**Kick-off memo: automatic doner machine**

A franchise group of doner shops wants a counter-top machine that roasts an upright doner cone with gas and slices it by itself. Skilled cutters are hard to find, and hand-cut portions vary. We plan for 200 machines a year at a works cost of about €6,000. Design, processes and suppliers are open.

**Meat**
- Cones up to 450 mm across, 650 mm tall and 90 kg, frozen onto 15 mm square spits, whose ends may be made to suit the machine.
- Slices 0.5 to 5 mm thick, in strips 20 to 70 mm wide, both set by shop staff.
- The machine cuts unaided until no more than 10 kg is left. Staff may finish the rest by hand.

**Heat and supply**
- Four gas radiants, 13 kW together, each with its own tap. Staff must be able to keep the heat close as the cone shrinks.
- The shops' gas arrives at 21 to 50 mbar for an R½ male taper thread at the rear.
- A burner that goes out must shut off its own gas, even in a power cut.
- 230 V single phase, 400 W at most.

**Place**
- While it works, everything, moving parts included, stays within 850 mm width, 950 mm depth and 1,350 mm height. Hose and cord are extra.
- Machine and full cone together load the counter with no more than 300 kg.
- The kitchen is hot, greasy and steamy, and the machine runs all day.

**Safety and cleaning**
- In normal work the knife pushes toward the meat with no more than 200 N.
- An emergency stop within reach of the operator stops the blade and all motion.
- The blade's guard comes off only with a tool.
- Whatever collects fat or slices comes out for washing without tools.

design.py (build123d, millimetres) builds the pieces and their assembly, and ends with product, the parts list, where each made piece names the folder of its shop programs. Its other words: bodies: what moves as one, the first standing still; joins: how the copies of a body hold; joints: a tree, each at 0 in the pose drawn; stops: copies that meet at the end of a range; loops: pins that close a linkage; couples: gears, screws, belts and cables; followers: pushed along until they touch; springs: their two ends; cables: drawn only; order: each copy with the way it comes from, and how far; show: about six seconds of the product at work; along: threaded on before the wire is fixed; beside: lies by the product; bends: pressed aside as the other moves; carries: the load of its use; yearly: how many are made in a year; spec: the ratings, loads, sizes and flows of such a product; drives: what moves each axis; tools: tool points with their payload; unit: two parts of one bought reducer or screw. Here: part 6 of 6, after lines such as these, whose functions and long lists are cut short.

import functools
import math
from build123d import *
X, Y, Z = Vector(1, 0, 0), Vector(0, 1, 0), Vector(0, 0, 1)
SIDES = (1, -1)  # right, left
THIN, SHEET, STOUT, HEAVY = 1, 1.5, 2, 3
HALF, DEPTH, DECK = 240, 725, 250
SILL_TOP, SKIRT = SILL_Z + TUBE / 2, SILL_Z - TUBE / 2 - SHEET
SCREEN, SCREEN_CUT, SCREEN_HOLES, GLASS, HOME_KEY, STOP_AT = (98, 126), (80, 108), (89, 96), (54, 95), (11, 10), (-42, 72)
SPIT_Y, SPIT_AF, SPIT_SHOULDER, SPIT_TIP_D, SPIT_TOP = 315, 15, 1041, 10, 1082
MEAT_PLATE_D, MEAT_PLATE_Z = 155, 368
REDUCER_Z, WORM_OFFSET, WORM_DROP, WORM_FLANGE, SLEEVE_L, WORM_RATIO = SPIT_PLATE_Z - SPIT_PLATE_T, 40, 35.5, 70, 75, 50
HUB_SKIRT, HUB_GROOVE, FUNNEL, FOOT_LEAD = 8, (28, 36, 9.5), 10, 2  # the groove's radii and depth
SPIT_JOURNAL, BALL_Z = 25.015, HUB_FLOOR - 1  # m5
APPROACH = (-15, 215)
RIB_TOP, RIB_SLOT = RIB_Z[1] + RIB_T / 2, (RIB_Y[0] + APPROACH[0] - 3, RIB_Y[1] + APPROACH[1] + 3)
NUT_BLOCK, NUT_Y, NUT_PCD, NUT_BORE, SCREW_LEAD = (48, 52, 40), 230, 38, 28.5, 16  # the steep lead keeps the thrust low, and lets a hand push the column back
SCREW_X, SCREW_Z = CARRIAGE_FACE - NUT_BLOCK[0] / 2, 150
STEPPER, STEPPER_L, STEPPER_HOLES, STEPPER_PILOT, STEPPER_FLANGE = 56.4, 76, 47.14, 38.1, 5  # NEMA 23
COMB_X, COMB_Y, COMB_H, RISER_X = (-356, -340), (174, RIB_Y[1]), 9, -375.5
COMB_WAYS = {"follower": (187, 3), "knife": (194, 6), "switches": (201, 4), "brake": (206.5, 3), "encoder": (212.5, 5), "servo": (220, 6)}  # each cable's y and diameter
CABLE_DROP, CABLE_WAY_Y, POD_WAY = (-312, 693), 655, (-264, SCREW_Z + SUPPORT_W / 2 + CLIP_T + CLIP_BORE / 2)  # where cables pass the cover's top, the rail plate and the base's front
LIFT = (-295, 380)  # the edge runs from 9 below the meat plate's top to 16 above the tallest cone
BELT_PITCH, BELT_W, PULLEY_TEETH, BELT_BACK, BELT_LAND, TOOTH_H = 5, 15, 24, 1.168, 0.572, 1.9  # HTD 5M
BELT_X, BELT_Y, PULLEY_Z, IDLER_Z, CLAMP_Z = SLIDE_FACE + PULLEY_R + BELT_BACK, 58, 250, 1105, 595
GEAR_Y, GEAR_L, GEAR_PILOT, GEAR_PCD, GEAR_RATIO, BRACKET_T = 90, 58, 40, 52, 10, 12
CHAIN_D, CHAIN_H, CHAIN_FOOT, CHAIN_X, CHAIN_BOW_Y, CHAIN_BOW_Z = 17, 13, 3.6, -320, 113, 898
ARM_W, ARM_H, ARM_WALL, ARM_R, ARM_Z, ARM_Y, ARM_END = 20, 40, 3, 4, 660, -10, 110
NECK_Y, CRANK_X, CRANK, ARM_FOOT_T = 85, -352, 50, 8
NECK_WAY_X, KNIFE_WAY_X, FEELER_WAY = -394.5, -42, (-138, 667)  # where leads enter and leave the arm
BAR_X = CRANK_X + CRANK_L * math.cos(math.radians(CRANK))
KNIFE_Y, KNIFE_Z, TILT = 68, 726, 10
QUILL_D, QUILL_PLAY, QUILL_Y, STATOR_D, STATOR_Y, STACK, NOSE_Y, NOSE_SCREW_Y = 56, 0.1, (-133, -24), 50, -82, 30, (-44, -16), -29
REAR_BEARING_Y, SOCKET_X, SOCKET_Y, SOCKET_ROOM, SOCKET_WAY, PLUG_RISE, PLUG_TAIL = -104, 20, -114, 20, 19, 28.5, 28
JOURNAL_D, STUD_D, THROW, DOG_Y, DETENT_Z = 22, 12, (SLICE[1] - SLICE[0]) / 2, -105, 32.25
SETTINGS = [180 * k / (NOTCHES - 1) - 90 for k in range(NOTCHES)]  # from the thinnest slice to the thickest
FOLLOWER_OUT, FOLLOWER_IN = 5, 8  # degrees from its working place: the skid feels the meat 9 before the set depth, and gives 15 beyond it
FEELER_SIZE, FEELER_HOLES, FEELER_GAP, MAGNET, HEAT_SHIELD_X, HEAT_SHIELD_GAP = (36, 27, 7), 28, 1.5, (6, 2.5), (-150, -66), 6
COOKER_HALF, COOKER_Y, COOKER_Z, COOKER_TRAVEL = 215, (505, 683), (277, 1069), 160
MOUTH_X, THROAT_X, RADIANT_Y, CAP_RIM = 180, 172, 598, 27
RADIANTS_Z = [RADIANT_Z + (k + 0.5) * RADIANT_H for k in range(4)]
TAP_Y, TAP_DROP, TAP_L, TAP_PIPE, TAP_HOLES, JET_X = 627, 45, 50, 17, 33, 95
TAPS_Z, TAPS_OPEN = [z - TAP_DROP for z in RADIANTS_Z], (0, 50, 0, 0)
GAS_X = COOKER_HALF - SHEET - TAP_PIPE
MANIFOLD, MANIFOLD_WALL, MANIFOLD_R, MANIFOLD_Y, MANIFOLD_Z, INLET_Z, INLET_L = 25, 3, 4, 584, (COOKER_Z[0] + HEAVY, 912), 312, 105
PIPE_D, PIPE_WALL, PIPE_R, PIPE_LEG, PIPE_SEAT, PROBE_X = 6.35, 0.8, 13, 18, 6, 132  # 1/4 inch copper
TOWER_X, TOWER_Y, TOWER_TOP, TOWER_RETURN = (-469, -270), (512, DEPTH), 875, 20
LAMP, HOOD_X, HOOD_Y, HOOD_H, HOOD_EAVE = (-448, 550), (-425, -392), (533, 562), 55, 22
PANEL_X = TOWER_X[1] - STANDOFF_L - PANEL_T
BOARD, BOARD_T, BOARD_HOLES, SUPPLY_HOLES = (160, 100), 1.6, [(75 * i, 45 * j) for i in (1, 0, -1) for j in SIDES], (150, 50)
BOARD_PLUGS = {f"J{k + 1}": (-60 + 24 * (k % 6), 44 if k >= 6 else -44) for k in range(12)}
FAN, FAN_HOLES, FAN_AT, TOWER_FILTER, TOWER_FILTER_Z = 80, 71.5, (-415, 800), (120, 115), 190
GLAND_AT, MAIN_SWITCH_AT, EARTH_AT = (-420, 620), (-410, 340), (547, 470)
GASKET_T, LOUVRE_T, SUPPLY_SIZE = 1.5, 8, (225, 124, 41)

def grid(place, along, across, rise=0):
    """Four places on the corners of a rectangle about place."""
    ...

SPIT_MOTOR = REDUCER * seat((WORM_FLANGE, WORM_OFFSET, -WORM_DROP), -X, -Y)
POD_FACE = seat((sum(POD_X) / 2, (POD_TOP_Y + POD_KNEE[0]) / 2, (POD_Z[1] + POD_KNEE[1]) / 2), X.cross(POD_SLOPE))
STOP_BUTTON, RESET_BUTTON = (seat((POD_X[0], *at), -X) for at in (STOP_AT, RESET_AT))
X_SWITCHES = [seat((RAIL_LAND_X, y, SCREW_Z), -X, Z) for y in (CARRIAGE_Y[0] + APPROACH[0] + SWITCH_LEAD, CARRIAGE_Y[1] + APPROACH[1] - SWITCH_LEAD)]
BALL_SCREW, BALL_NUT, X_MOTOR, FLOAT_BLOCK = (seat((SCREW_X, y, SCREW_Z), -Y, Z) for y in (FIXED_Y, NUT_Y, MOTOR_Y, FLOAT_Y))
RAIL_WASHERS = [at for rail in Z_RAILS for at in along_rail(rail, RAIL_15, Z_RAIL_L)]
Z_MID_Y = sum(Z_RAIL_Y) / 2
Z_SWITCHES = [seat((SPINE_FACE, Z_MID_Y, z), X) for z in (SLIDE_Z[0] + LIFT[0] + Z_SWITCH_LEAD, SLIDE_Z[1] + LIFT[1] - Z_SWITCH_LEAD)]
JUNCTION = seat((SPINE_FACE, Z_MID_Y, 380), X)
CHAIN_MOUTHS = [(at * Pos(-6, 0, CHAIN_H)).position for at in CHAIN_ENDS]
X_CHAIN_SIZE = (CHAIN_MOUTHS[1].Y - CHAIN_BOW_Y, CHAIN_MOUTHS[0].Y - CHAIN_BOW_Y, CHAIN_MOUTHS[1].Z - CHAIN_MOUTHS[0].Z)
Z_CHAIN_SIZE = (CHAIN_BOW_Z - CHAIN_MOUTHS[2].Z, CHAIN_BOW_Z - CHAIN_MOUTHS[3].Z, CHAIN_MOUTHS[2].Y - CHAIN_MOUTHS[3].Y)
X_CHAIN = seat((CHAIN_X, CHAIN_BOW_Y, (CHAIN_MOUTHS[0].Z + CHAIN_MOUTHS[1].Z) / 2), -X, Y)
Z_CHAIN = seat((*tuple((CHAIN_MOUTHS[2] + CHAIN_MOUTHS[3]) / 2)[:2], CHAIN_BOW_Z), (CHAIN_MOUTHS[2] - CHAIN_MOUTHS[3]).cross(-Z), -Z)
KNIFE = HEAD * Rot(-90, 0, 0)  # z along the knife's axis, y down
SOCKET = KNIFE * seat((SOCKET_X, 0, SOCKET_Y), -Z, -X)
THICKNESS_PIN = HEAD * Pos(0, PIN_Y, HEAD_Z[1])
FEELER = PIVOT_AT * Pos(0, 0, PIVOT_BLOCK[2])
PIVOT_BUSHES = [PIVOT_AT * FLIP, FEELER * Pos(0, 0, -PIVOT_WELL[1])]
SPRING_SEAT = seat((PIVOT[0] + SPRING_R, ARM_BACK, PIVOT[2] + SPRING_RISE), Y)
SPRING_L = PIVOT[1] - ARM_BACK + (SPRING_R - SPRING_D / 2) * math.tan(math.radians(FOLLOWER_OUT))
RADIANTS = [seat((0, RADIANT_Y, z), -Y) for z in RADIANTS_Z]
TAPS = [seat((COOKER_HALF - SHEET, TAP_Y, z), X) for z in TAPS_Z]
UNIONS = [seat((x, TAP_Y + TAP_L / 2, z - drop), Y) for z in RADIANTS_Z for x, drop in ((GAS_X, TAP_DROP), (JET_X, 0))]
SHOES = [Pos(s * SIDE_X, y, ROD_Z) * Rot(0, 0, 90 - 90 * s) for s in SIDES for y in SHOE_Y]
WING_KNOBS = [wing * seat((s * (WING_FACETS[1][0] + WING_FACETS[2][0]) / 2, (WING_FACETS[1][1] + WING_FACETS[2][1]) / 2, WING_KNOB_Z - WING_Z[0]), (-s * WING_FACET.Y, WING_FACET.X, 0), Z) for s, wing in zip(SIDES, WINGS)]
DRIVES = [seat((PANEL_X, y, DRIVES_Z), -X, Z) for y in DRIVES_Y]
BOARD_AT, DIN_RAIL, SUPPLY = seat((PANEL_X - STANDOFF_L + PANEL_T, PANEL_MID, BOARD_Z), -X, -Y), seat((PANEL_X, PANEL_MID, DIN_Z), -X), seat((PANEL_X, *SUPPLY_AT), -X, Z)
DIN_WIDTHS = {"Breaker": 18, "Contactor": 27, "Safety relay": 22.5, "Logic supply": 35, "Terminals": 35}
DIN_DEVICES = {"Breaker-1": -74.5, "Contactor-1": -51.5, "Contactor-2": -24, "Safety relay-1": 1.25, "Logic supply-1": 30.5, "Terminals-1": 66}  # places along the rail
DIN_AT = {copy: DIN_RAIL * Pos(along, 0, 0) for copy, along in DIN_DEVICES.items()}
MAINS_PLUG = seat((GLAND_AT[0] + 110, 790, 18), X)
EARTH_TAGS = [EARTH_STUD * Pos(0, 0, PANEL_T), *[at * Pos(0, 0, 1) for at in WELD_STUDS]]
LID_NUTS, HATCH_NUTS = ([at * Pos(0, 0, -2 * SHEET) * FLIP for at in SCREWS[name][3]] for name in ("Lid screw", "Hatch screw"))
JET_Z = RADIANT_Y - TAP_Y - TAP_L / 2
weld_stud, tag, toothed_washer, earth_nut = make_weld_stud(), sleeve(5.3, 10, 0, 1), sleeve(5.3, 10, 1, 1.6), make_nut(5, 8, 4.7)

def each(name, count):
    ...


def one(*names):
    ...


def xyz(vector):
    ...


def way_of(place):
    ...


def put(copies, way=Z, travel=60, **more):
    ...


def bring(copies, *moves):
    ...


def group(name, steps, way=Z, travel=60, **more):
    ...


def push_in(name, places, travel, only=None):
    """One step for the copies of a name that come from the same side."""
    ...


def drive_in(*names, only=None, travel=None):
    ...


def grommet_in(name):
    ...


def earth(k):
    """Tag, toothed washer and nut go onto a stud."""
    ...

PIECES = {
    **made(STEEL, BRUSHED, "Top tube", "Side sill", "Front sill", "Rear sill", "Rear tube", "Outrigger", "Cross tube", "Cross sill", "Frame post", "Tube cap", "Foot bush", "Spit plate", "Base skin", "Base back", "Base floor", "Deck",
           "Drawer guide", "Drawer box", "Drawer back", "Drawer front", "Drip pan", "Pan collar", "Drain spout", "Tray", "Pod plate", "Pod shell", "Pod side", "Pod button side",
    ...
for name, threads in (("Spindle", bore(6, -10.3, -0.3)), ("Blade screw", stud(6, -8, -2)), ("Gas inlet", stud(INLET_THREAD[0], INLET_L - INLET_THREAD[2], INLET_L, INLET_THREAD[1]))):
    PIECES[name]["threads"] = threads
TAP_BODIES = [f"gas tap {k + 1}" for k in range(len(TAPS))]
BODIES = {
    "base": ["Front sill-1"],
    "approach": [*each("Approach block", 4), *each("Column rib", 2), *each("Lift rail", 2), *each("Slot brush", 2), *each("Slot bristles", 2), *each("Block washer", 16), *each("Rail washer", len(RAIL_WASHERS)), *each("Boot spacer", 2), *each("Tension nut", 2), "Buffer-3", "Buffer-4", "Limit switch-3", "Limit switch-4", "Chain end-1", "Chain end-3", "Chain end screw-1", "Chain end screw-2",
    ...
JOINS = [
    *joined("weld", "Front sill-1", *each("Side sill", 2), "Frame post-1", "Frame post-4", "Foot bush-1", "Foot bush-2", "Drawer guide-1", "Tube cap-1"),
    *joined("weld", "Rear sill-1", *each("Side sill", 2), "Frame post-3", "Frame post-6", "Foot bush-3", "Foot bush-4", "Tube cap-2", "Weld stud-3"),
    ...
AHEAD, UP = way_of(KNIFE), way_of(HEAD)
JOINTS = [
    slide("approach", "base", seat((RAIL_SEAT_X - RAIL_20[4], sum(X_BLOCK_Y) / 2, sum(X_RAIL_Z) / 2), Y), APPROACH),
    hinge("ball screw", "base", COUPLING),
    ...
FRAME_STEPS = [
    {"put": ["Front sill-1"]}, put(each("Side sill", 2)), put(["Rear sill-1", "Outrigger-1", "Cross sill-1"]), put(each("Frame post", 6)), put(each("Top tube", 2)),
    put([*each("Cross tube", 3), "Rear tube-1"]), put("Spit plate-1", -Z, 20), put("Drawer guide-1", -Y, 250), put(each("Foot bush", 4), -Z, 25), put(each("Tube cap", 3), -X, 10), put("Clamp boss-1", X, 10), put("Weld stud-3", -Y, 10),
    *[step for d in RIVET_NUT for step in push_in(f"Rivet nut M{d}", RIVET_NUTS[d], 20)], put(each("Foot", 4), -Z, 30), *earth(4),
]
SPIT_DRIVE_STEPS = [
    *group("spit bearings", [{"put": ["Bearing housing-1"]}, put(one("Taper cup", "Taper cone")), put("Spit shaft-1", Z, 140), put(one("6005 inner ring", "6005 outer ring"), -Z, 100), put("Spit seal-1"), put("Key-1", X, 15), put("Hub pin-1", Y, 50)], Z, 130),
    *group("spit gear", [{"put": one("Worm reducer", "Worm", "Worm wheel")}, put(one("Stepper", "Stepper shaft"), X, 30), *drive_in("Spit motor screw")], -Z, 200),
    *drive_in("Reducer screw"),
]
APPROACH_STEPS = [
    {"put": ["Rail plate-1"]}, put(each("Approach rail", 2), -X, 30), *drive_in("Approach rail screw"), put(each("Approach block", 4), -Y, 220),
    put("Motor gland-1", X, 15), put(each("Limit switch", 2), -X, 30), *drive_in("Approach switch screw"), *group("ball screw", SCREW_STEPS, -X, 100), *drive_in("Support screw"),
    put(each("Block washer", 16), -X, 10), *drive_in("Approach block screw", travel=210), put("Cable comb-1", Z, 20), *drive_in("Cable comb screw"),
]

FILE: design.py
PANEL_STEPS = [
    put(each("Cable clip", 2), Z, 20), *drive_in("Clip screw"),
    *group("skin", [{"put": ["Base skin-1"]}, put("Clinch nut-1", Y, 8), *grommet_in("Pod grommet")], path=[[22, 0, 0], [0, -40, 0], [30, 0, 0]]), *drive_in("Skin screw", "Side screw"), put("Deck-1"), *drive_in("Deck screw"),
    *group("axis cover", [{"put": ["Axis cover-1"]}, *push_in("Hatch nut", HATCH_NUTS, 8), *grommet_in("Tower grommet"), put([*each("Rib brush", 2), *each("Rib bristles", 2)], -X, 10), *drive_in("Rib brush screw"),
                          put("Chain end-2", -Z, 20), *drive_in("Chain hanger screw"), put("Chain hanger nut-1", -Z, 10)], -X, 230), *drive_in("Axis cover screw"), put("Axis hatch-1", -X, 10), *drive_in("Hatch screw"),
    *group("axis lid", [{"put": ["Axis lid-1"]}, *push_in("Lid nut", LID_NUTS, 8)], Z, 40), *drive_in("Lid screw"), put("Base floor-1", -Z, 35), *drive_in("Floor screw"), put("Base back-1", Y, 20), *drive_in("Back screw"),
    *group("boot", [{"put": ["Column boot-1"]}, put("Edge strip-1", -Z, 6)], -X, 120), put(each("Boot spacer", 2), -X, 60), *drive_in("Boot screw"),
]
LIFT_STEPS = [
    {"put": ["Spine-1"]}, put("Spine brace-1", X, 90), put("Head plate-1", Z, 30), put(each("Lift rail", 2), X, 90), put(each("Rail washer", len(RAIL_WASHERS)), X, 15), *drive_in("Lift rail screw"), put(each("Lift block", 4), -Z, 450),
    put(["Limit switch-3", "Limit switch-4", "Junction block-1", "Column filter-1"], X, 90), *drive_in("Lift switch screw"), put("Buffer-4", -Z, 8),
    *group("lift gear", [{"put": ["Gear bracket-1"]}, put(one("Gearbox", "Gearbox output", "Gearbox sun"), Y, 50), *drive_in("Gearbox screw"), put(one("Servo", "Servo shaft"), Y, 40), *drive_in("Lift motor screw"),
                         put("Pulley-1", -Y, 40), *drive_in("Pulley screw"), put("Buffer-3", Z, 10)], X, 100), *drive_in("Gear bracket screw"),
    put("Lift carriage-1", X, 60), *drive_in("Lift block screw"), put("Chain end-3", -Y, 30), *drive_in("Chain end screw", only=[2]),
    put("Chain bracket-1", X, 40), *drive_in("Chain bracket screw"), put("Chain end-4", X, 40), *drive_in("Chain end screw", only=[3]),
    *group("idler", [{"put": ["Idler fork-1"]}, put(one("Idler", "Idler sleeve"), -Z, 40), *drive_in("Idler axle"), put("Axle nut-1", Y, 15)], X, 60), put(each("Tension nut", 2), Y, 40), *drive_in("Tension screw"),
    {"put": ["Belt-1"], "in_place": "wound"},  # laid round the idler before its axle goes in, and slipped over the pulley's end
    bring("Belt clamp-1", X * 12, Y * 60), *drive_in("Belt clamp screw"),
]
KNIFE_STEPS = [
    {"put": ["Quill-1"]}, put("Knife stator-1", AHEAD),
    *group("rotor", [{"put": ["Spindle-1"]}, put("Knife rotor-1", -AHEAD, 50), put(["6001 inner ring-3", "6001 outer ring-3"], -AHEAD, 20), put(one("6202 inner ring", "6202 outer ring"), AHEAD)], AHEAD, 80),
    *group("nose", [{"put": ["Nose-1"]}, put("Knife seal-1", AHEAD, 15), put("Nose ring-1", -AHEAD, 15), put("Wave washer-1", -AHEAD, 20)], AHEAD), *drive_in("Nose screw"), put("Knife socket-1", -AHEAD, 30),
    *group("cradle", [{"put": ["Cradle-1"]}, put(each("Cradle dowel", 2), -UP, 15), put("Quill ring-1", AHEAD, 15)], -AHEAD, 110), put("Quill dog-1", UP, 20),
    *group("thickness pin", [{"put": ["Thickness pin-1"]}, put("Pointer-1", X, 15)], UP, 20), put(one("Detent", "Detent ball"), -X, 40),
]
ARM_STEPS = [
    {"put": ["Arm neck-1"]}, put("Arm foot-1", -X, 20), put("Arm crank-1"), put("Arm bar-1"), put("Arm end-1", X, 20),
    put("Head saddle-1", -Y, 20), put("Pivot block-1", Y, 20), put("Spring guide-1", Y, 20), *grommet_in("Neck grommet"), *grommet_in("Lead grommet"),
    *push_in("Pivot bush", PIVOT_BUSHES, 20), put("Follower stop-1", -Z, 15), put("Follower spring-1", Y, 50),
    *group("follower", [{"put": ["Follower-1"]}, put("Follower shaft-1", Z, 10), put("Follower magnet-1", Z, 10)], -Z, 40), put("Circlip-2", Z, 15),
    put("Follower sensor-1", Z, 15), *drive_in("Sensor screw"), put(each("Heat shield spacer", 2), Y, 10), put("Heat shield-1", Z, 50), *drive_in("Heat shield screw"),
    *group("knife unit", KNIFE_STEPS, UP, 100), *drive_in("Cradle screw"), put("Knife plug-1", -AHEAD, 30), put("Head housing-1", UP, 100), *drive_in("Head screw", travel=12),
    *group("shield", [{"put": ["Knife shield-1"]}, put(["Cover nut-1", "Cover pin-2"], -X, 8), put(["Cover nut-2", "Cover pin-1"], X, 8)], AHEAD, 30), *drive_in("Shield screw"),
    *group("blade hub", [{"put": ["Blade hub-1"]}, put(each("Blade pin", 2), AHEAD, 10)], AHEAD, 25), *drive_in("Blade hub screw"),
    put("Blade-1", AHEAD, 20), put("Blade screw-1", AHEAD, 15), put("Knife cover-1", UP, 100), put("Cover screw-1", X, 12), put("Cover screw-2", -X, 12), put("Guard-1", -Y, 70), *drive_in("Guard screw"),
]
COLUMN_COVER_STEPS = [
    *group("inner cover", [{"put": ["Column inner cover-1"]}, put(one("Slot brush", "Slot bristles"), X, 20), *drive_in("Slot brush screw", only=range(1, 6))], Y, 200), *drive_in("Inner cover screw"),
    *group("column cover", [{"put": ["Column cover-1"]}, put("Column cap-1", Z, 10), put(["Slot brush-2", "Slot bristles-2"], X, 20), *drive_in("Slot brush screw", only=range(6, 11))], path=[[0, -60, 0], [-130, 0, 0]]), *drive_in("Column cover screw"),
]
ELECTRIC_STEPS = [
    {"put": ["Electric panel-1"]}, put([*each("Board post", 6), "Earth stud-1"], X, 15), put(["Drive supply-1", *one("Stepper drive", "Approach drive", "Servo drive", "Knife drive", "DIN rail", "Control board")], -X, 30),
    *drive_in("Supply screw", "Drive screw", "DIN rail screw", "Board screw"), *earth(1), *[put(copy, Y, 170) for copy in DIN_DEVICES],
]
TOWER_STEPS = [
    *group("tower", [{"put": ["Tower shell-1"]}, put(each("Panel post", 4), X, 15), put(each("Door nut", 3), X, 8),
                     *group("tower back", [{"put": ["Tower back-1"]}, put(each("Door nut", 6)[3:], X, 8), put("Weld stud-1", -Y, 10), *earth(2)], Y, 30),
                     put("Tower floor-1", -Z, 10), put("Tower cap-1", Z, 10), put("Lamp hood-1", X, 30), put("Gland-1", -Z, 15), put("Gland nut-1", Z, 10)], Z, 60),
    bring(["Tower screw-1", "Tower screw-3"], Z * 20, Y * 30, -X * 140), bring(["Tower screw-2", "Tower screw-4"], Z * 20, -Y * 30, -X * 140),
    *group("electrics", ELECTRIC_STEPS, -X, 200), *drive_in("Panel screw", travel=220), bring(one("Lamp", "Lamp lens"), Z * 23, -X * 50), bring("Ring nut-2", -Z * 25, -X * 60),
    put("Main switch-1", Y), bring("Ring nut-3", -Y * 45, -X * 90), bring("Fan-1", -Y * 30, -X * 120), put("Fan louvre-1", Y, 15), *drive_in("Fan screw"),
    *group("door", [{"put": ["Tower door-1"]}, put("Weld stud-2", X, 10), *earth(3), put("Tower filter-1", X, 10), *drive_in("Filter screw"), put("Door gasket-1", X, 20)], -X, 30), *drive_in("Tower door screw"),
]
POD_STEPS = [
    {"put": ["Pod shell-1"]}, put("Pod side-1", X, 10), put("Pod button side-1", -X, 10), put("Pod plate-1", Y, 10), put(one("Stop button", "Stop button head"), -X), bring("Ring nut-1", X * 55, Z * 30, Y * 80),
    put("Reset button-1", -X), bring("Ring nut-4", X * 55, Y * 80),
    put(one("Touchscreen", "Touchscreen glass"), way_of(POD_FACE), 40), *drive_in("Screen screw"),
]
GAS_STEPS = [
    {"put": ["Manifold-1"]}, put("Manifold foot-1", -Z, 10), put("Manifold cap-1", Z, 10), put("Gas inlet-1", Y, 100), put(each("Tap boss", 4), Y, 10), put("Test nipple-1", Y, 10),
    put(each("Pipe nut", 12)[len(UNIONS):], Y, 20), put([*each("Gas tap", 4), *each("Gas tap plug", 4)], Y, 20),
    *[step for k in range(4) for step in group(f"feed pipe {k + 1}", [{"put": [f"Feed pipe-{k + 1}"]}, put([f"Pipe nut-{2 * k + 1}", f"Pipe nut-{2 * k + 2}"], -Y, 15)], Y, 45)],
]
COOKER_STEPS = [
    {"put": ["Apron-1"]}, put("Right reflector-1", X, 20), put("Left reflector-1", -X, 20), put("Cooker hood-1", -Y, 100),
    *[put([f"Radiant-{k}", f"Radiant face-{k}"], Y) for k in range(1, 5)], *drive_in("Radiant screw"), put(each("Thermocouple", 4), -Y, 20), put(each("Thermocouple nut", 4), Y, 15),
    *group("gas train", GAS_STEPS, Y, 110), put("Cooker right side-1", X), put(each("Bezel", 4), X, 30), *drive_in("Tap screw"), put(each("Gas knob", 4), X, 30), put("Cooker left side-1", -X),
    put("Sled-1", -Z, 20), *drive_in("Manifold screw"),
    *[step for k in range(1, 5) for step in group(f"shoe {k}", [{"put": [f"Shoe-{k}"]}, put(f"Shoe bush-{k}", Plane(SHOES[k - 1]).y_dir, 30)], -Z, 20)], *drive_in("Shoe bolt"), put(each("Washer", 5)[1:], Z, 15), put(each("Dome nut", 4), Z, 15),
    put("Cooker back-1", Y, 50), *drive_in("Cooker back screw"), put(each("Wing bracket", 2), -Y, 20), *drive_in("Wing bracket screw"),
    *[step for k, name in enumerate(("Right wing", "Left wing")) for step in group(name.lower(), [
        {"put": one(name)}, put(f"Wing rod-{k + 1}", Y, 15), put(f"Wing knob-{k + 1}", way_of(WING_KNOBS[k]), 15), put(f"Dome nut-{k + 5}", -way_of(WING_KNOBS[k]), 15)], path=[[0, 0, 10], [0, -80, 0]])],
    *group("cooker cap", [{"put": ["Cooker cap-1"]}, put(each("Wing strap", 2), Z, 15), *grommet_in("Wing grommet")], Z, 40), *drive_in("Cooker cap screw"), put(each("Cooker rod", 2), Y, 370),
]

LAST_STEPS = [
    put(["Rod post-1", "Slotted post-1"], Z, 20), *drive_in("Rod post screw", only=[1, 3]),
    *group("cooker", COOKER_STEPS, path=[[0, 12, 0], [0, 0, 120]]), put(["Rod post-2", "Slotted post-2"], Y, 20), *drive_in("Rod post screw", only=[2, 4]), put("Washer-1", X, 10), put("Clamp knob-1", X, 20),
    *group("top arm", [{"put": ["Top arm-1"]}, put("Top boss-1", -Y, 20), put("Top flange-1", -Z, 210)], Z, 240), *drive_in("Top arm bolt"),
    *group("pan", [{"put": ["Drip pan-1"]}, put("Pan collar-1", Z, 20), put(each("Drain spout", 2), -Z, 20)], path=[[0, 0, 35], [0, -600, 0]]),
    *group("hub", [{"put": ["Spit hub-1"]}, put([*each("Driving ball", 2), "Centre ball-1"], Z, 20)], Z, 25),
    *group("tray", [{"put": ["Tray-1"]}, put(each("Tray peg", 2), -Z, 10)], Z, 30),
    *group("spit", [{"put": ["Spit-1"]}, put("Spit foot-1", -Z, 10), put("Meat plate-1", Z, 730)], turn={"at": [0, SPIT_Y, BALL_Z], "axis": [1, 0, 0], "angle": 1.7}, path=[[0, 0, FUNNEL + 2], [0, -100, 0]]),
    *group("top pin", [{"put": ["Top pin-1"]}, put("Top bush-1", -Z, 15)], Z, 60), put("Top lock screw-1", -Y, 15),
    *group("drawer", [{"put": ["Drawer box-1"]}, put("Drawer back-1", Y, 10), put("Drawer front-1", -Y, 10)], -Y, 240), put("Mains plug-1"),
]


def cable(d, finish, *legs):
    """A cable through the corners of each leg (a body, then points), bent to 3.2 diameters at every corner."""
    corners = [(body, Vector(point)) for body, *points in legs for point in points]
    ways = [(b - a).normalized() for (_, a), (_, b) in zip(corners, corners[1:])]
    through = [(*corners[0], ways[0])]
    for (body, corner), before, after in zip(corners[1:], ways, ways[1:]):
        back = 3.2 * d * math.tan(math.radians(before.get_angle(after)) / 2)
        through += [(body, corner - before * back, before), (body, corner + after * back, after)][: 1 + (back > 0.1)]
    return {"d": d, "finish": finish, "through": [[body, xyz(point), xyz(way)] for body, point, way in (*through, (*corners[-1], ways[-1]))]}


def terminal(device, across, level, copy=1):
    """A screw terminal of a device on the DIN rail: across is 1 toward the back, level 1 on the upper row."""
    return (DIN_AT[f"{device}-{copy}"] * Pos(across * DIN_WIDTHS[device] / 4, -level * 34, 44)).position


def drive_plug(k, rise):
    return (DRIVES[k] * Pos(rise, 0, 76)).position


def supply_terminal(across):
    return (SUPPLY * Pos(SUPPLY_SIZE[0] / 2 - 6.5, across, 14)).position


def header(name):
    x, y = BOARD_PLUGS[name]
    return (BOARD_AT * Pos(x, y + math.copysign(3, y), BOARD_T)).position


def link(d, finish, a, b, x):
    """A wire between two terminals of the panel, looped out to x."""
    return cable(d, finish, ("base", a, (x, a.Y, a.Z), (x, b.Y, b.Z), b))


def down_tower(start, x, hole):
    """From a plug on the panel out to x, down the tower, and over to its place in the cover's hole."""
    hx, hy = CABLE_DROP[0] + hole[0], CABLE_DROP[1] + hole[1]
    return [start, (x, start.Y, start.Z), (x, start.Y, 520), (hx - 30, hy, 400), (hx, hy, 330)], hx, hy


def to_axis(d, finish, start, x, hole, level, *points):
    way, hx, hy = down_tower(start, x, hole)
    return cable(d, finish, ("base", *way, (hx, hy, level), *points))


def bow(place, size, across, outward):
    """A cable's corners in a drag chain, from its fixed end to its moving end."""
    r = size[2] / 2 + outward
    return [(place * Pos(*p, across)).position for p in ((size[0], -r), (-0.414 * r, -r), (-r, -0.414 * r), (-r, 0.414 * r), (-0.414 * r, r), (size[1], r))]


def drag_chain(place, size, fixed, moving):
    long, short, r = size[0], size[1], size[2] / 2
    stations = ((fixed, (long, -r), -X), (moving, (0, -r), -X), (moving, (-r, 0), Y), (moving, (0, r), X), (moving, (short, r), X))
    return {"d": CHAIN_D, "finish": "black plastic", "through": [[body, xyz((place * Pos(*at)).position), xyz((place * Pos(way)).position - place.position)] for body, at, way in stations]}


def through_chain(d, finish, start, x, hole, lane, *legs):
    """Down the tower and round the approach's drag chain, in the lane (across, outward)."""
    way, hx, hy = down_tower(start, x, hole)
    top, loop = CHAIN_MOUTHS[1].Z + lane[1], bow(X_CHAIN, X_CHAIN_SIZE, -lane[0], lane[1])
    return cable(d, finish, ("base", *way, (hx, hy, top), (hx, 600, top), (CHAIN_X + lane[0], 500, top), loop[0]), ("approach", *loop[1:], loop[-1] + Y * 14, *legs[0]), *legs[1:])


def through_comb(name, across, x=RISER_X):
    """Along the upper rib, from its lane in the drag chain as far as x."""
    y, d = COMB_WAYS[name]
    return [(CHAIN_X + across, y, RIB_TOP + d / 2), (x, y, RIB_TOP + d / 2)]


def up_column(name, across, lane):
    """From the rib up the column, round the lift's drag chain and into the arm."""
    loop, z = bow(Z_CHAIN, Z_CHAIN_SIZE, -lane, 0), ARM_Z - 1 + lane
    column = [*through_comb(name, across), (RISER_X, COMB_WAYS[name][0], 310), (loop[0].X, loop[0].Y, 420), loop[0]]
    return column, ("lift", *loop[1:], (loop[-1].X, loop[-1].Y, z), (NECK_WAY_X - 4, 125, z), (NECK_WAY_X - 4, NECK_Y, z), (CRANK_X, NECK_Y, z), (BAR_X, ARM_Y, z)), z


def to_servo(name, across):
    return [*through_comb(name, across), (RISER_X, COMB_WAYS[name][0], PULLEY_Z - 20)]


def through_clips(d, finish, start, x, hole, lane, y, *points):
    """Down the tower, and forward through the clips in the lane (across, up) as far as y; points: where it goes from there."""
    run_x, run_z = POD_WAY[0] + lane[0], POD_WAY[1] + lane[1]
    return to_axis(d, finish, start, x, hole, run_z, (run_x, 620, run_z), (run_x, y, run_z), *[(run_x, *point) if len(tuple(point)) == 2 else point for point in points])


def tag(k, way):
    """The barrel of an earth tag."""
    return (EARTH_TAGS[k - 1] * Pos(0, 0, 1)).position + way * 5


GREY, BLACK, ORANGE, BROWN, RED, BLUE, EARTH = "grey plastic", "black rubber", "orange plastic", "brown plastic", "red plastic", "blue plastic", "green plastic"
LEADS = ((RED, 2.5), (BLUE, -2.5))
CORD_END = Vector(MAIN_SWITCH_AT[0], DEPTH - 30, MAIN_SWITCH_AT[1])
KNIFE_RUN, FEELER_RUN = up_column("knife", -4, -2), up_column("follower", 0, 4)
PLUG_END, PE = (SOCKET * Pos(PLUG_TAIL, 0, PLUG_RISE)).position, terminal("Terminals", 1, -1)
KNIFE_LOOP = [(KNIFE_WAY_X, ARM_Y, KNIFE_Z + (ARM_Y - KNIFE_Y) * math.tan(math.radians(TILT))), (KNIFE_WAY_X - 2, PLUG_END.Y, PLUG_END.Z)]  # beside the cradle, where it gives with the quill
FEELER_END = (FEELER * Pos(-FEELER_SIZE[0] / 2, 0, FEELER_SIZE[2] / 2)).position
# Mains, 230 V 2 A at work: plug, cord, main switch, breaker, then both supplies. It stays inside the tower; what leaves it is 48 V or less.
# Earth: the cord's core to the tower's stud, on to the panel's stud and the drive supply, and from the rail's earth terminals to the door and the frame.
# 48 V 12.5 A, 25 A for 5 s: drive supply, both contactors in series, a fused terminal for each drive. All four axes take 8.5 A at their ratings, and 23 A at their peaks together.
#   Stepper drive (4.2 A): spit motor. Approach drive (4.2 A) and servo drive (20 A peak): their motors, and each encoder by a cable of its own.
#   The servo drive works the lift's brake itself, and lets it fall on a fault or a low rail. Knife drive (17 A peak): stator and Hall sensors in one cable, to the head's plug.
# 24 V 2.1 A: logic supply, control board J1, and the servo drive's brake output.
#   J2 RS-485 to the four drives. J3 touchscreen, supply and RS-485. J4 safety relay, supply and instant contact. J5 the drives' enable, fed by that contact. J6 the 48 V rail's level and the drives' alarm.
#   J7 fan. J8 lamp. J9 and J10 approach switches. J11 lift switches, by the junction block. J12 follower sensor.
# Stop: both contacts of the button go to the safety relay. It drops the enable at once, so that the drives brake blade and axes, and both contactors 0.5 s later.
#   It closes again only on the reset button, through the contactors' mirror contacts.
# What runs in the drag chains is chain cable for a radius of 5 diameters; the thickest lie in the outer lane.
# Each thermocouple holds its own tap's safety valve open, without mains.
CABLES = [
    cable(7, BLACK, ("base", MAINS_PLUG.position, (GLAND_AT[0], 790, 18), (GLAND_AT[0], GLAND_AT[1], 18), (*GLAND_AT, 250), (CORD_END.X, GLAND_AT[1] + 20, CORD_END.Z), CORD_END)),
    cable(3, EARTH, ("base", CORD_END - Y * 4, CORD_END - Y * 4 - Z * 40, tag(2, -Z) - Y * 6 - Z * 35, tag(2, -Z))),
    cable(3, EARTH, ("base", tag(2, Z), tag(2, Z) - Y * 6 + Z * 35, (-340, EARTH_AT[0], 380), (PANEL_X - 12, EARTH_AT[0], 420), tag(1, -Z))),
    cable(3, EARTH, ("base", PE, PE - X * 110, tag(3, Z) + X * 10 + Z * 40, tag(3, Z))),
    to_axis(3, EARTH, PE, -396, (-8, -12), SILL_TOP + 40, tag(4, Z)),
    cable(5, BROWN, ("base", CORD_END + Z * 6, (CORD_END.X, 539.5, CORD_END.Z + 30), (CORD_END.X, 539.5, 526), terminal("Breaker", -1, -1))),
    link(5, BROWN, terminal("Breaker", -1, 1), supply_terminal(-38), -374), link(4, BROWN, terminal("Breaker", 1, 1), terminal("Logic supply", -1, -1), -368),
    cable(3, EARTH, ("base", tag(1, Z), (PANEL_X - 45, EARTH_AT[0], EARTH_AT[1] + 15), supply_terminal(-26) - X * 30, supply_terminal(-26))),
    link(5, RED, supply_terminal(30), terminal("Contactor", -1, -1), -352), link(5, RED, terminal("Contactor", -1, 1), terminal("Contactor", -1, -1, 2), -362),
    link(5, RED, terminal("Contactor", -1, 1, 2), terminal("Terminals", -1, -1), -378), *[link(3, BLUE, terminal("Safety relay", -1, -1), terminal("Contactor", 1, 1, k), -356 - 4 * k) for k in (1, 2)],
    *[link(5, RED, terminal("Terminals", (-1, 1)[k // 2], 1), drive_plug(k, -36), -380 - 6 * (k % 2)) for k in range(len(DRIVES))],
    link(3, BLUE, terminal("Logic supply", 1, 1), header("J1"), -345), link(3, BLUE, terminal("Logic supply", -1, 1), drive_plug(2, -24), -392), link(3, BLUE, header("J4"), terminal("Safety relay", -1, 1), -350),
    *[link(3, BLUE, header(name), drive_plug(0, rise), -390) for name, rise in (("J5", 22), ("J6", 16))],  # these run on from drive to drive in the bus cable
    link(3, GREY, header("J2"), drive_plug(0, 36), -395), *[link(3, GREY, drive_plug(k, 30), drive_plug(k + 1, 36), -372) for k in range(len(DRIVES) - 1)],
    *[cable(2, finish, ("base", header("J7") + Y * off, header("J7") + Y * off - X * 150, (-440, 700 + off, FAN_AT[1] - 60), (-440, DEPTH - 15 + off, FAN_AT[1] - FAN / 2))) for finish, off in LEADS],
    *[cable(2, finish, ("base", header("J8") + Y * off, (LAMP[0], header("J8").Y + off, header("J8").Z), (LAMP[0], LAMP[1] + off, 780), (LAMP[0], LAMP[1] + off, TOWER_TOP - 22))) for finish, off in LEADS],
    to_axis(6, GREY, drive_plug(0, 0), -402, (15, -4), SCREW_Z + 40, (-285, CABLE_WAY_Y, SCREW_Z), (185, CABLE_WAY_Y, SCREW_Z), (185, SPIT_Y + WORM_OFFSET, REDUCER_Z - WORM_DROP), (SPIT_MOTOR * Pos(0, 0, -STEPPER_L - 8)).position),
    to_axis(6, GREY, drive_plug(1, 0), -402, (0, 17), SCREW_Z, (X_MOTOR * Pos(0, 0, -STEPPER_L - 8)).position),
    to_axis(4, GREY, drive_plug(1, 14), -410, (6, -12), SCREW_Z + 17, (X_MOTOR * Pos(17, 0, -STEPPER_L - 8)).position),
    *[through_clips(3, BLACK, header(name), -410, hole, (1.8 * s, -2), at.position.Y, (at.position.Y, SCREW_Z + 20)) for name, hole, s, at in zip(("J9", "J10"), ((18, 2), (16, 8)), SIDES, X_SWITCHES)],
    through_clips(4, GREY, header("J3"), -416, (10, 2), (2.1, 2.1), -18),
    through_clips(4, BLUE, terminal("Safety relay", 1, 1), -416, (9, 10), (-2.1, 2.1), -12, (-12, 100), STOP_AT, (STOP_BUTTON * Pos(0, 0, -47)).position),
    *[cable(2, finish, ("base", *[(at * Pos(5 + off, 0, -depth)).position for at, depth in ((STOP_BUTTON, 47), (STOP_BUTTON, 60), (RESET_BUTTON, 60), (RESET_BUTTON, 30))])) for finish, off in LEADS],  # two cores of the stop button's cable run on
    through_chain(6, ORANGE, drive_plug(2, 0), -402, (-4, 0), (4, 4), to_servo("servo", 4)),
    through_chain(5, GREY, drive_plug(2, 14), -410, (-4, 8), (5, -2.5), to_servo("encoder", 5)),
    through_chain(3, BLUE, drive_plug(2, -14), -422, (-10, -8), (0, -1), to_servo("brake", 0)),
    through_chain(4, BLACK, header("J11"), -422, (-12, 10), (-5, -3), [*through_comb("switches", -5, -452), (-452, 211, JUNCTION.position.Z), (-452, Z_MID_Y + 19, JUNCTION.position.Z)]),
    through_chain(6, ORANGE, drive_plug(3, 0), -402, (-13, 1), (-4, 4), KNIFE_RUN[0], (*KNIFE_RUN[1], (KNIFE_WAY_X, ARM_Y, KNIFE_RUN[2]), *KNIFE_LOOP), ("quill", PLUG_END)),
    *[cable(2, finish, ("quill", *[(at * Pos(0, 0, -depth)).position for depth in (6, STATOR_Y - 6.5 - SOCKET_Y)])) for finish, at in zip((RED, BLUE, BROWN, GREY), grid(SOCKET, 2.2, 2.2))],  # three phases and the Hall lead
    through_chain(3, BLACK, header("J12"), -428, (-4, -8), (0, -5), FEELER_RUN[0], (*FEELER_RUN[1], (FEELER_WAY[0], ARM_Y - 3, FEELER_WAY[1] - 1.5), (FEELER_WAY[0], FEELER_END.Y, FEELER_END.Z), FEELER_END)),
    *[cable(3, BLACK, ("approach", (at * Pos(0, s * 6, 12)).position, (JUNCTION * Pos(0, -s * 6, 12)).position)) for at, s in zip(Z_SWITCHES, SIDES)],
    drag_chain(X_CHAIN, X_CHAIN_SIZE, "base", "approach"), drag_chain(Z_CHAIN, Z_CHAIN_SIZE, "approach", "lift"),
    *[cable(2, "copper", ("cooker", (PROBE_X, RADIANT_Y + 10, z), (PROBE_X, TAP_Y, z), (PROBE_X, TAP_Y, z - TAP_DROP), (at * Pos(0, 0, -62)).position)) for at, z in zip(TAPS, RADIANTS_Z)],
]

product = {
    "name": "Doner slicing robot, four gas radiants",
    "yearly": 200,
    "pieces": PIECES,
    "bodies": BODIES,
    "joins": JOINS,
    "joints": JOINTS,
    "stops": [{"joint": joint, "at": at, "between": list(pair)} for joint, at, *pair in (
        ("approach", APPROACH[0], "Approach carriage-1", "Buffer-1"), ("approach", APPROACH[1], "Approach carriage-1", "Buffer-2"),
        ("lift", LIFT[0], "Lift carriage-1", "Buffer-3"), ("lift", LIFT[1], "Lift carriage-1", "Buffer-4"),
        ("follower", 0, "Follower-1", "Follower stop-1"), ("follower", -FOLLOWER_OUT - FOLLOWER_IN, "Follower-1", "Follower stop-1"),
        ("thickness pin", SETTINGS[0], "Pointer-1", "Head housing-1"), ("thickness pin", SETTINGS[-1], "Pointer-1", "Head housing-1"),
        ("cooker", 0, "Shoe-2", "Rod post-2"), ("cooker", -COOKER_TRAVEL, "Shoe-1", "Rod post-1"), ("drawer", 0, "Drawer front-1", "Base skin-1"))],
    "loops": [{"between": ["quill", "thickness pin"], "type": "slot", "at": xyz((THICKNESS_PIN * Pos(THROW, 0, -12)).position), "axis": xyz(UP), "along": [1, 0, 0]}],
    "couples": [
        {"follows": "ball screw", "drive": "approach", "ratio": -360 / SCREW_LEAD, "between": ["Ball screw-1", "Ball nut-1"], "unit": True},
        {"follows": "lift pulley", "drive": "lift", "ratio": 360 / (PULLEY_TEETH * BELT_PITCH), "between": ["Pulley-1", "Belt clamp-1"], "belt": "Belt-1"},
        {"follows": "lift rotor", "drive": "lift pulley", "ratio": GEAR_RATIO, "between": ["Gearbox sun-1", "Gearbox output-1"], "unit": True},
        {"follows": "idler", "drive": "lift pulley", "between": ["Idler-1", "Pulley-1"], "belt": "Belt-1"},
        {"follows": "spit rotor", "drive": "spit", "ratio": WORM_RATIO, "between": ["Worm-1", "Worm wheel-1"], "unit": True},
    ],
    "followers": [{"joint": "detent", "between": ["Detent ball-1", "Thickness pin-1"], "toward": 1}],
    "bends": [*[[bristles, "Arm neck-1"] for bristles in each("Slot bristles", 2)], *map(list, zip(each("Rib bristles", 2), each("Column rib", 2))), ["Rib bristles-2", "Cable comb-1"]],
    "springs": [{"copy": "Follower spring-1", "from": ["lift", xyz(SPRING_SEAT.position)], "to": ["follower", xyz(SPRING_SEAT.position + Y * SPRING_L)]}],
    "drives": [
        {"joint": "approach", "by": ["Approach stepper-1", "Approach stepper shaft-1"], "rated": 150, "peak": 420, "speed": 80},
        # Over the meat plate, the controller ends the down stroke with the follower 5 above it.
        {"joint": "lift", "by": ["Servo-1", "Servo shaft-1"], "rated": 300, "peak": 700, "speed": 300, "brake": True},
        # 13 N at the edge all day, and 37 N in crust; the lift's feed slows as the knife's current rises.
        {"joint": "knife", "by": ["Knife stator-1", "Knife rotor-1"], "rated": 0.9, "peak": 2.6, "speed": 12000},
        {"joint": "spit", "by": ["Stepper-1", "Stepper shaft-1"], "rated": 26, "peak": 39, "speed": 36},
    ],
    "tools": [{"on": "Blade-1", "at": xyz(KNIFE.position), "payload_kg": 3}, {"on": "Meat plate-1", "at": [0, SPIT_Y, MEAT_PLATE_Z + HEAVY], "payload_kg": 90}],
    "cables": CABLES,
    "order": [*FRAME_STEPS, *SPIT_DRIVE_STEPS, *group("approach stage", APPROACH_STEPS, -X, 120), *drive_in("Rail plate screw"), *PANEL_STEPS, *group("lift", LIFT_STEPS, -X, 120), *drive_in("Spine screw"),
              *group("arm", ARM_STEPS, X, 90), *drive_in("Arm screw", travel=120), *COLUMN_COVER_STEPS, *TOWER_STEPS, *group("pod", POD_STEPS, -Y, 30), *drive_in("Pod screw", "Pod sill screw"), *LAST_STEPS],
    "show": [
        {"move": {"lift": 370, "spit": 18, "knife": 720}, "seconds": 1.2},
        {"move": {"approach": 100, "knife": 1440, "follower": -FOLLOWER_OUT}, "seconds": 0.8},
        {"move": {"lift": -290, "approach": 135, "knife": 3600}, "seconds": 2, "steady": True},
        {"move": {"approach": 0, "knife": 4320, "follower": 0}, "seconds": 0.8},
        {"move": {"lift": 0, "spit": 36, "knife": 5040}, "seconds": 1.2},
    ],
    "beside": ["Mains plug-1"],
    "carries": [{"on": ["Meat plate-1"], "newtons": 900}],
    "spec": {"size": [740, 800, 1160], "grams": 158000, "volts": 230, "watts": 400, "hot": {face: 850 for face in each("Radiant face", 4)},
             "mates": [["Gas inlet-1", "R1/2"]],
             "flows": [{"of": "natural gas", "bar": 0.05, "in": [GAS_X, MANIFOLD_Y + INLET_L - 3, INLET_Z], "out": xyz((at * Pos(JET_X, 0, JET_Z + 12)).position), "open": {name: 90 - turn}, "shut": {name: -turn}, "bore": 3}
                       for name, at, turn in zip(TAP_BODIES, RADIANTS, TAPS_OPEN)]},
}
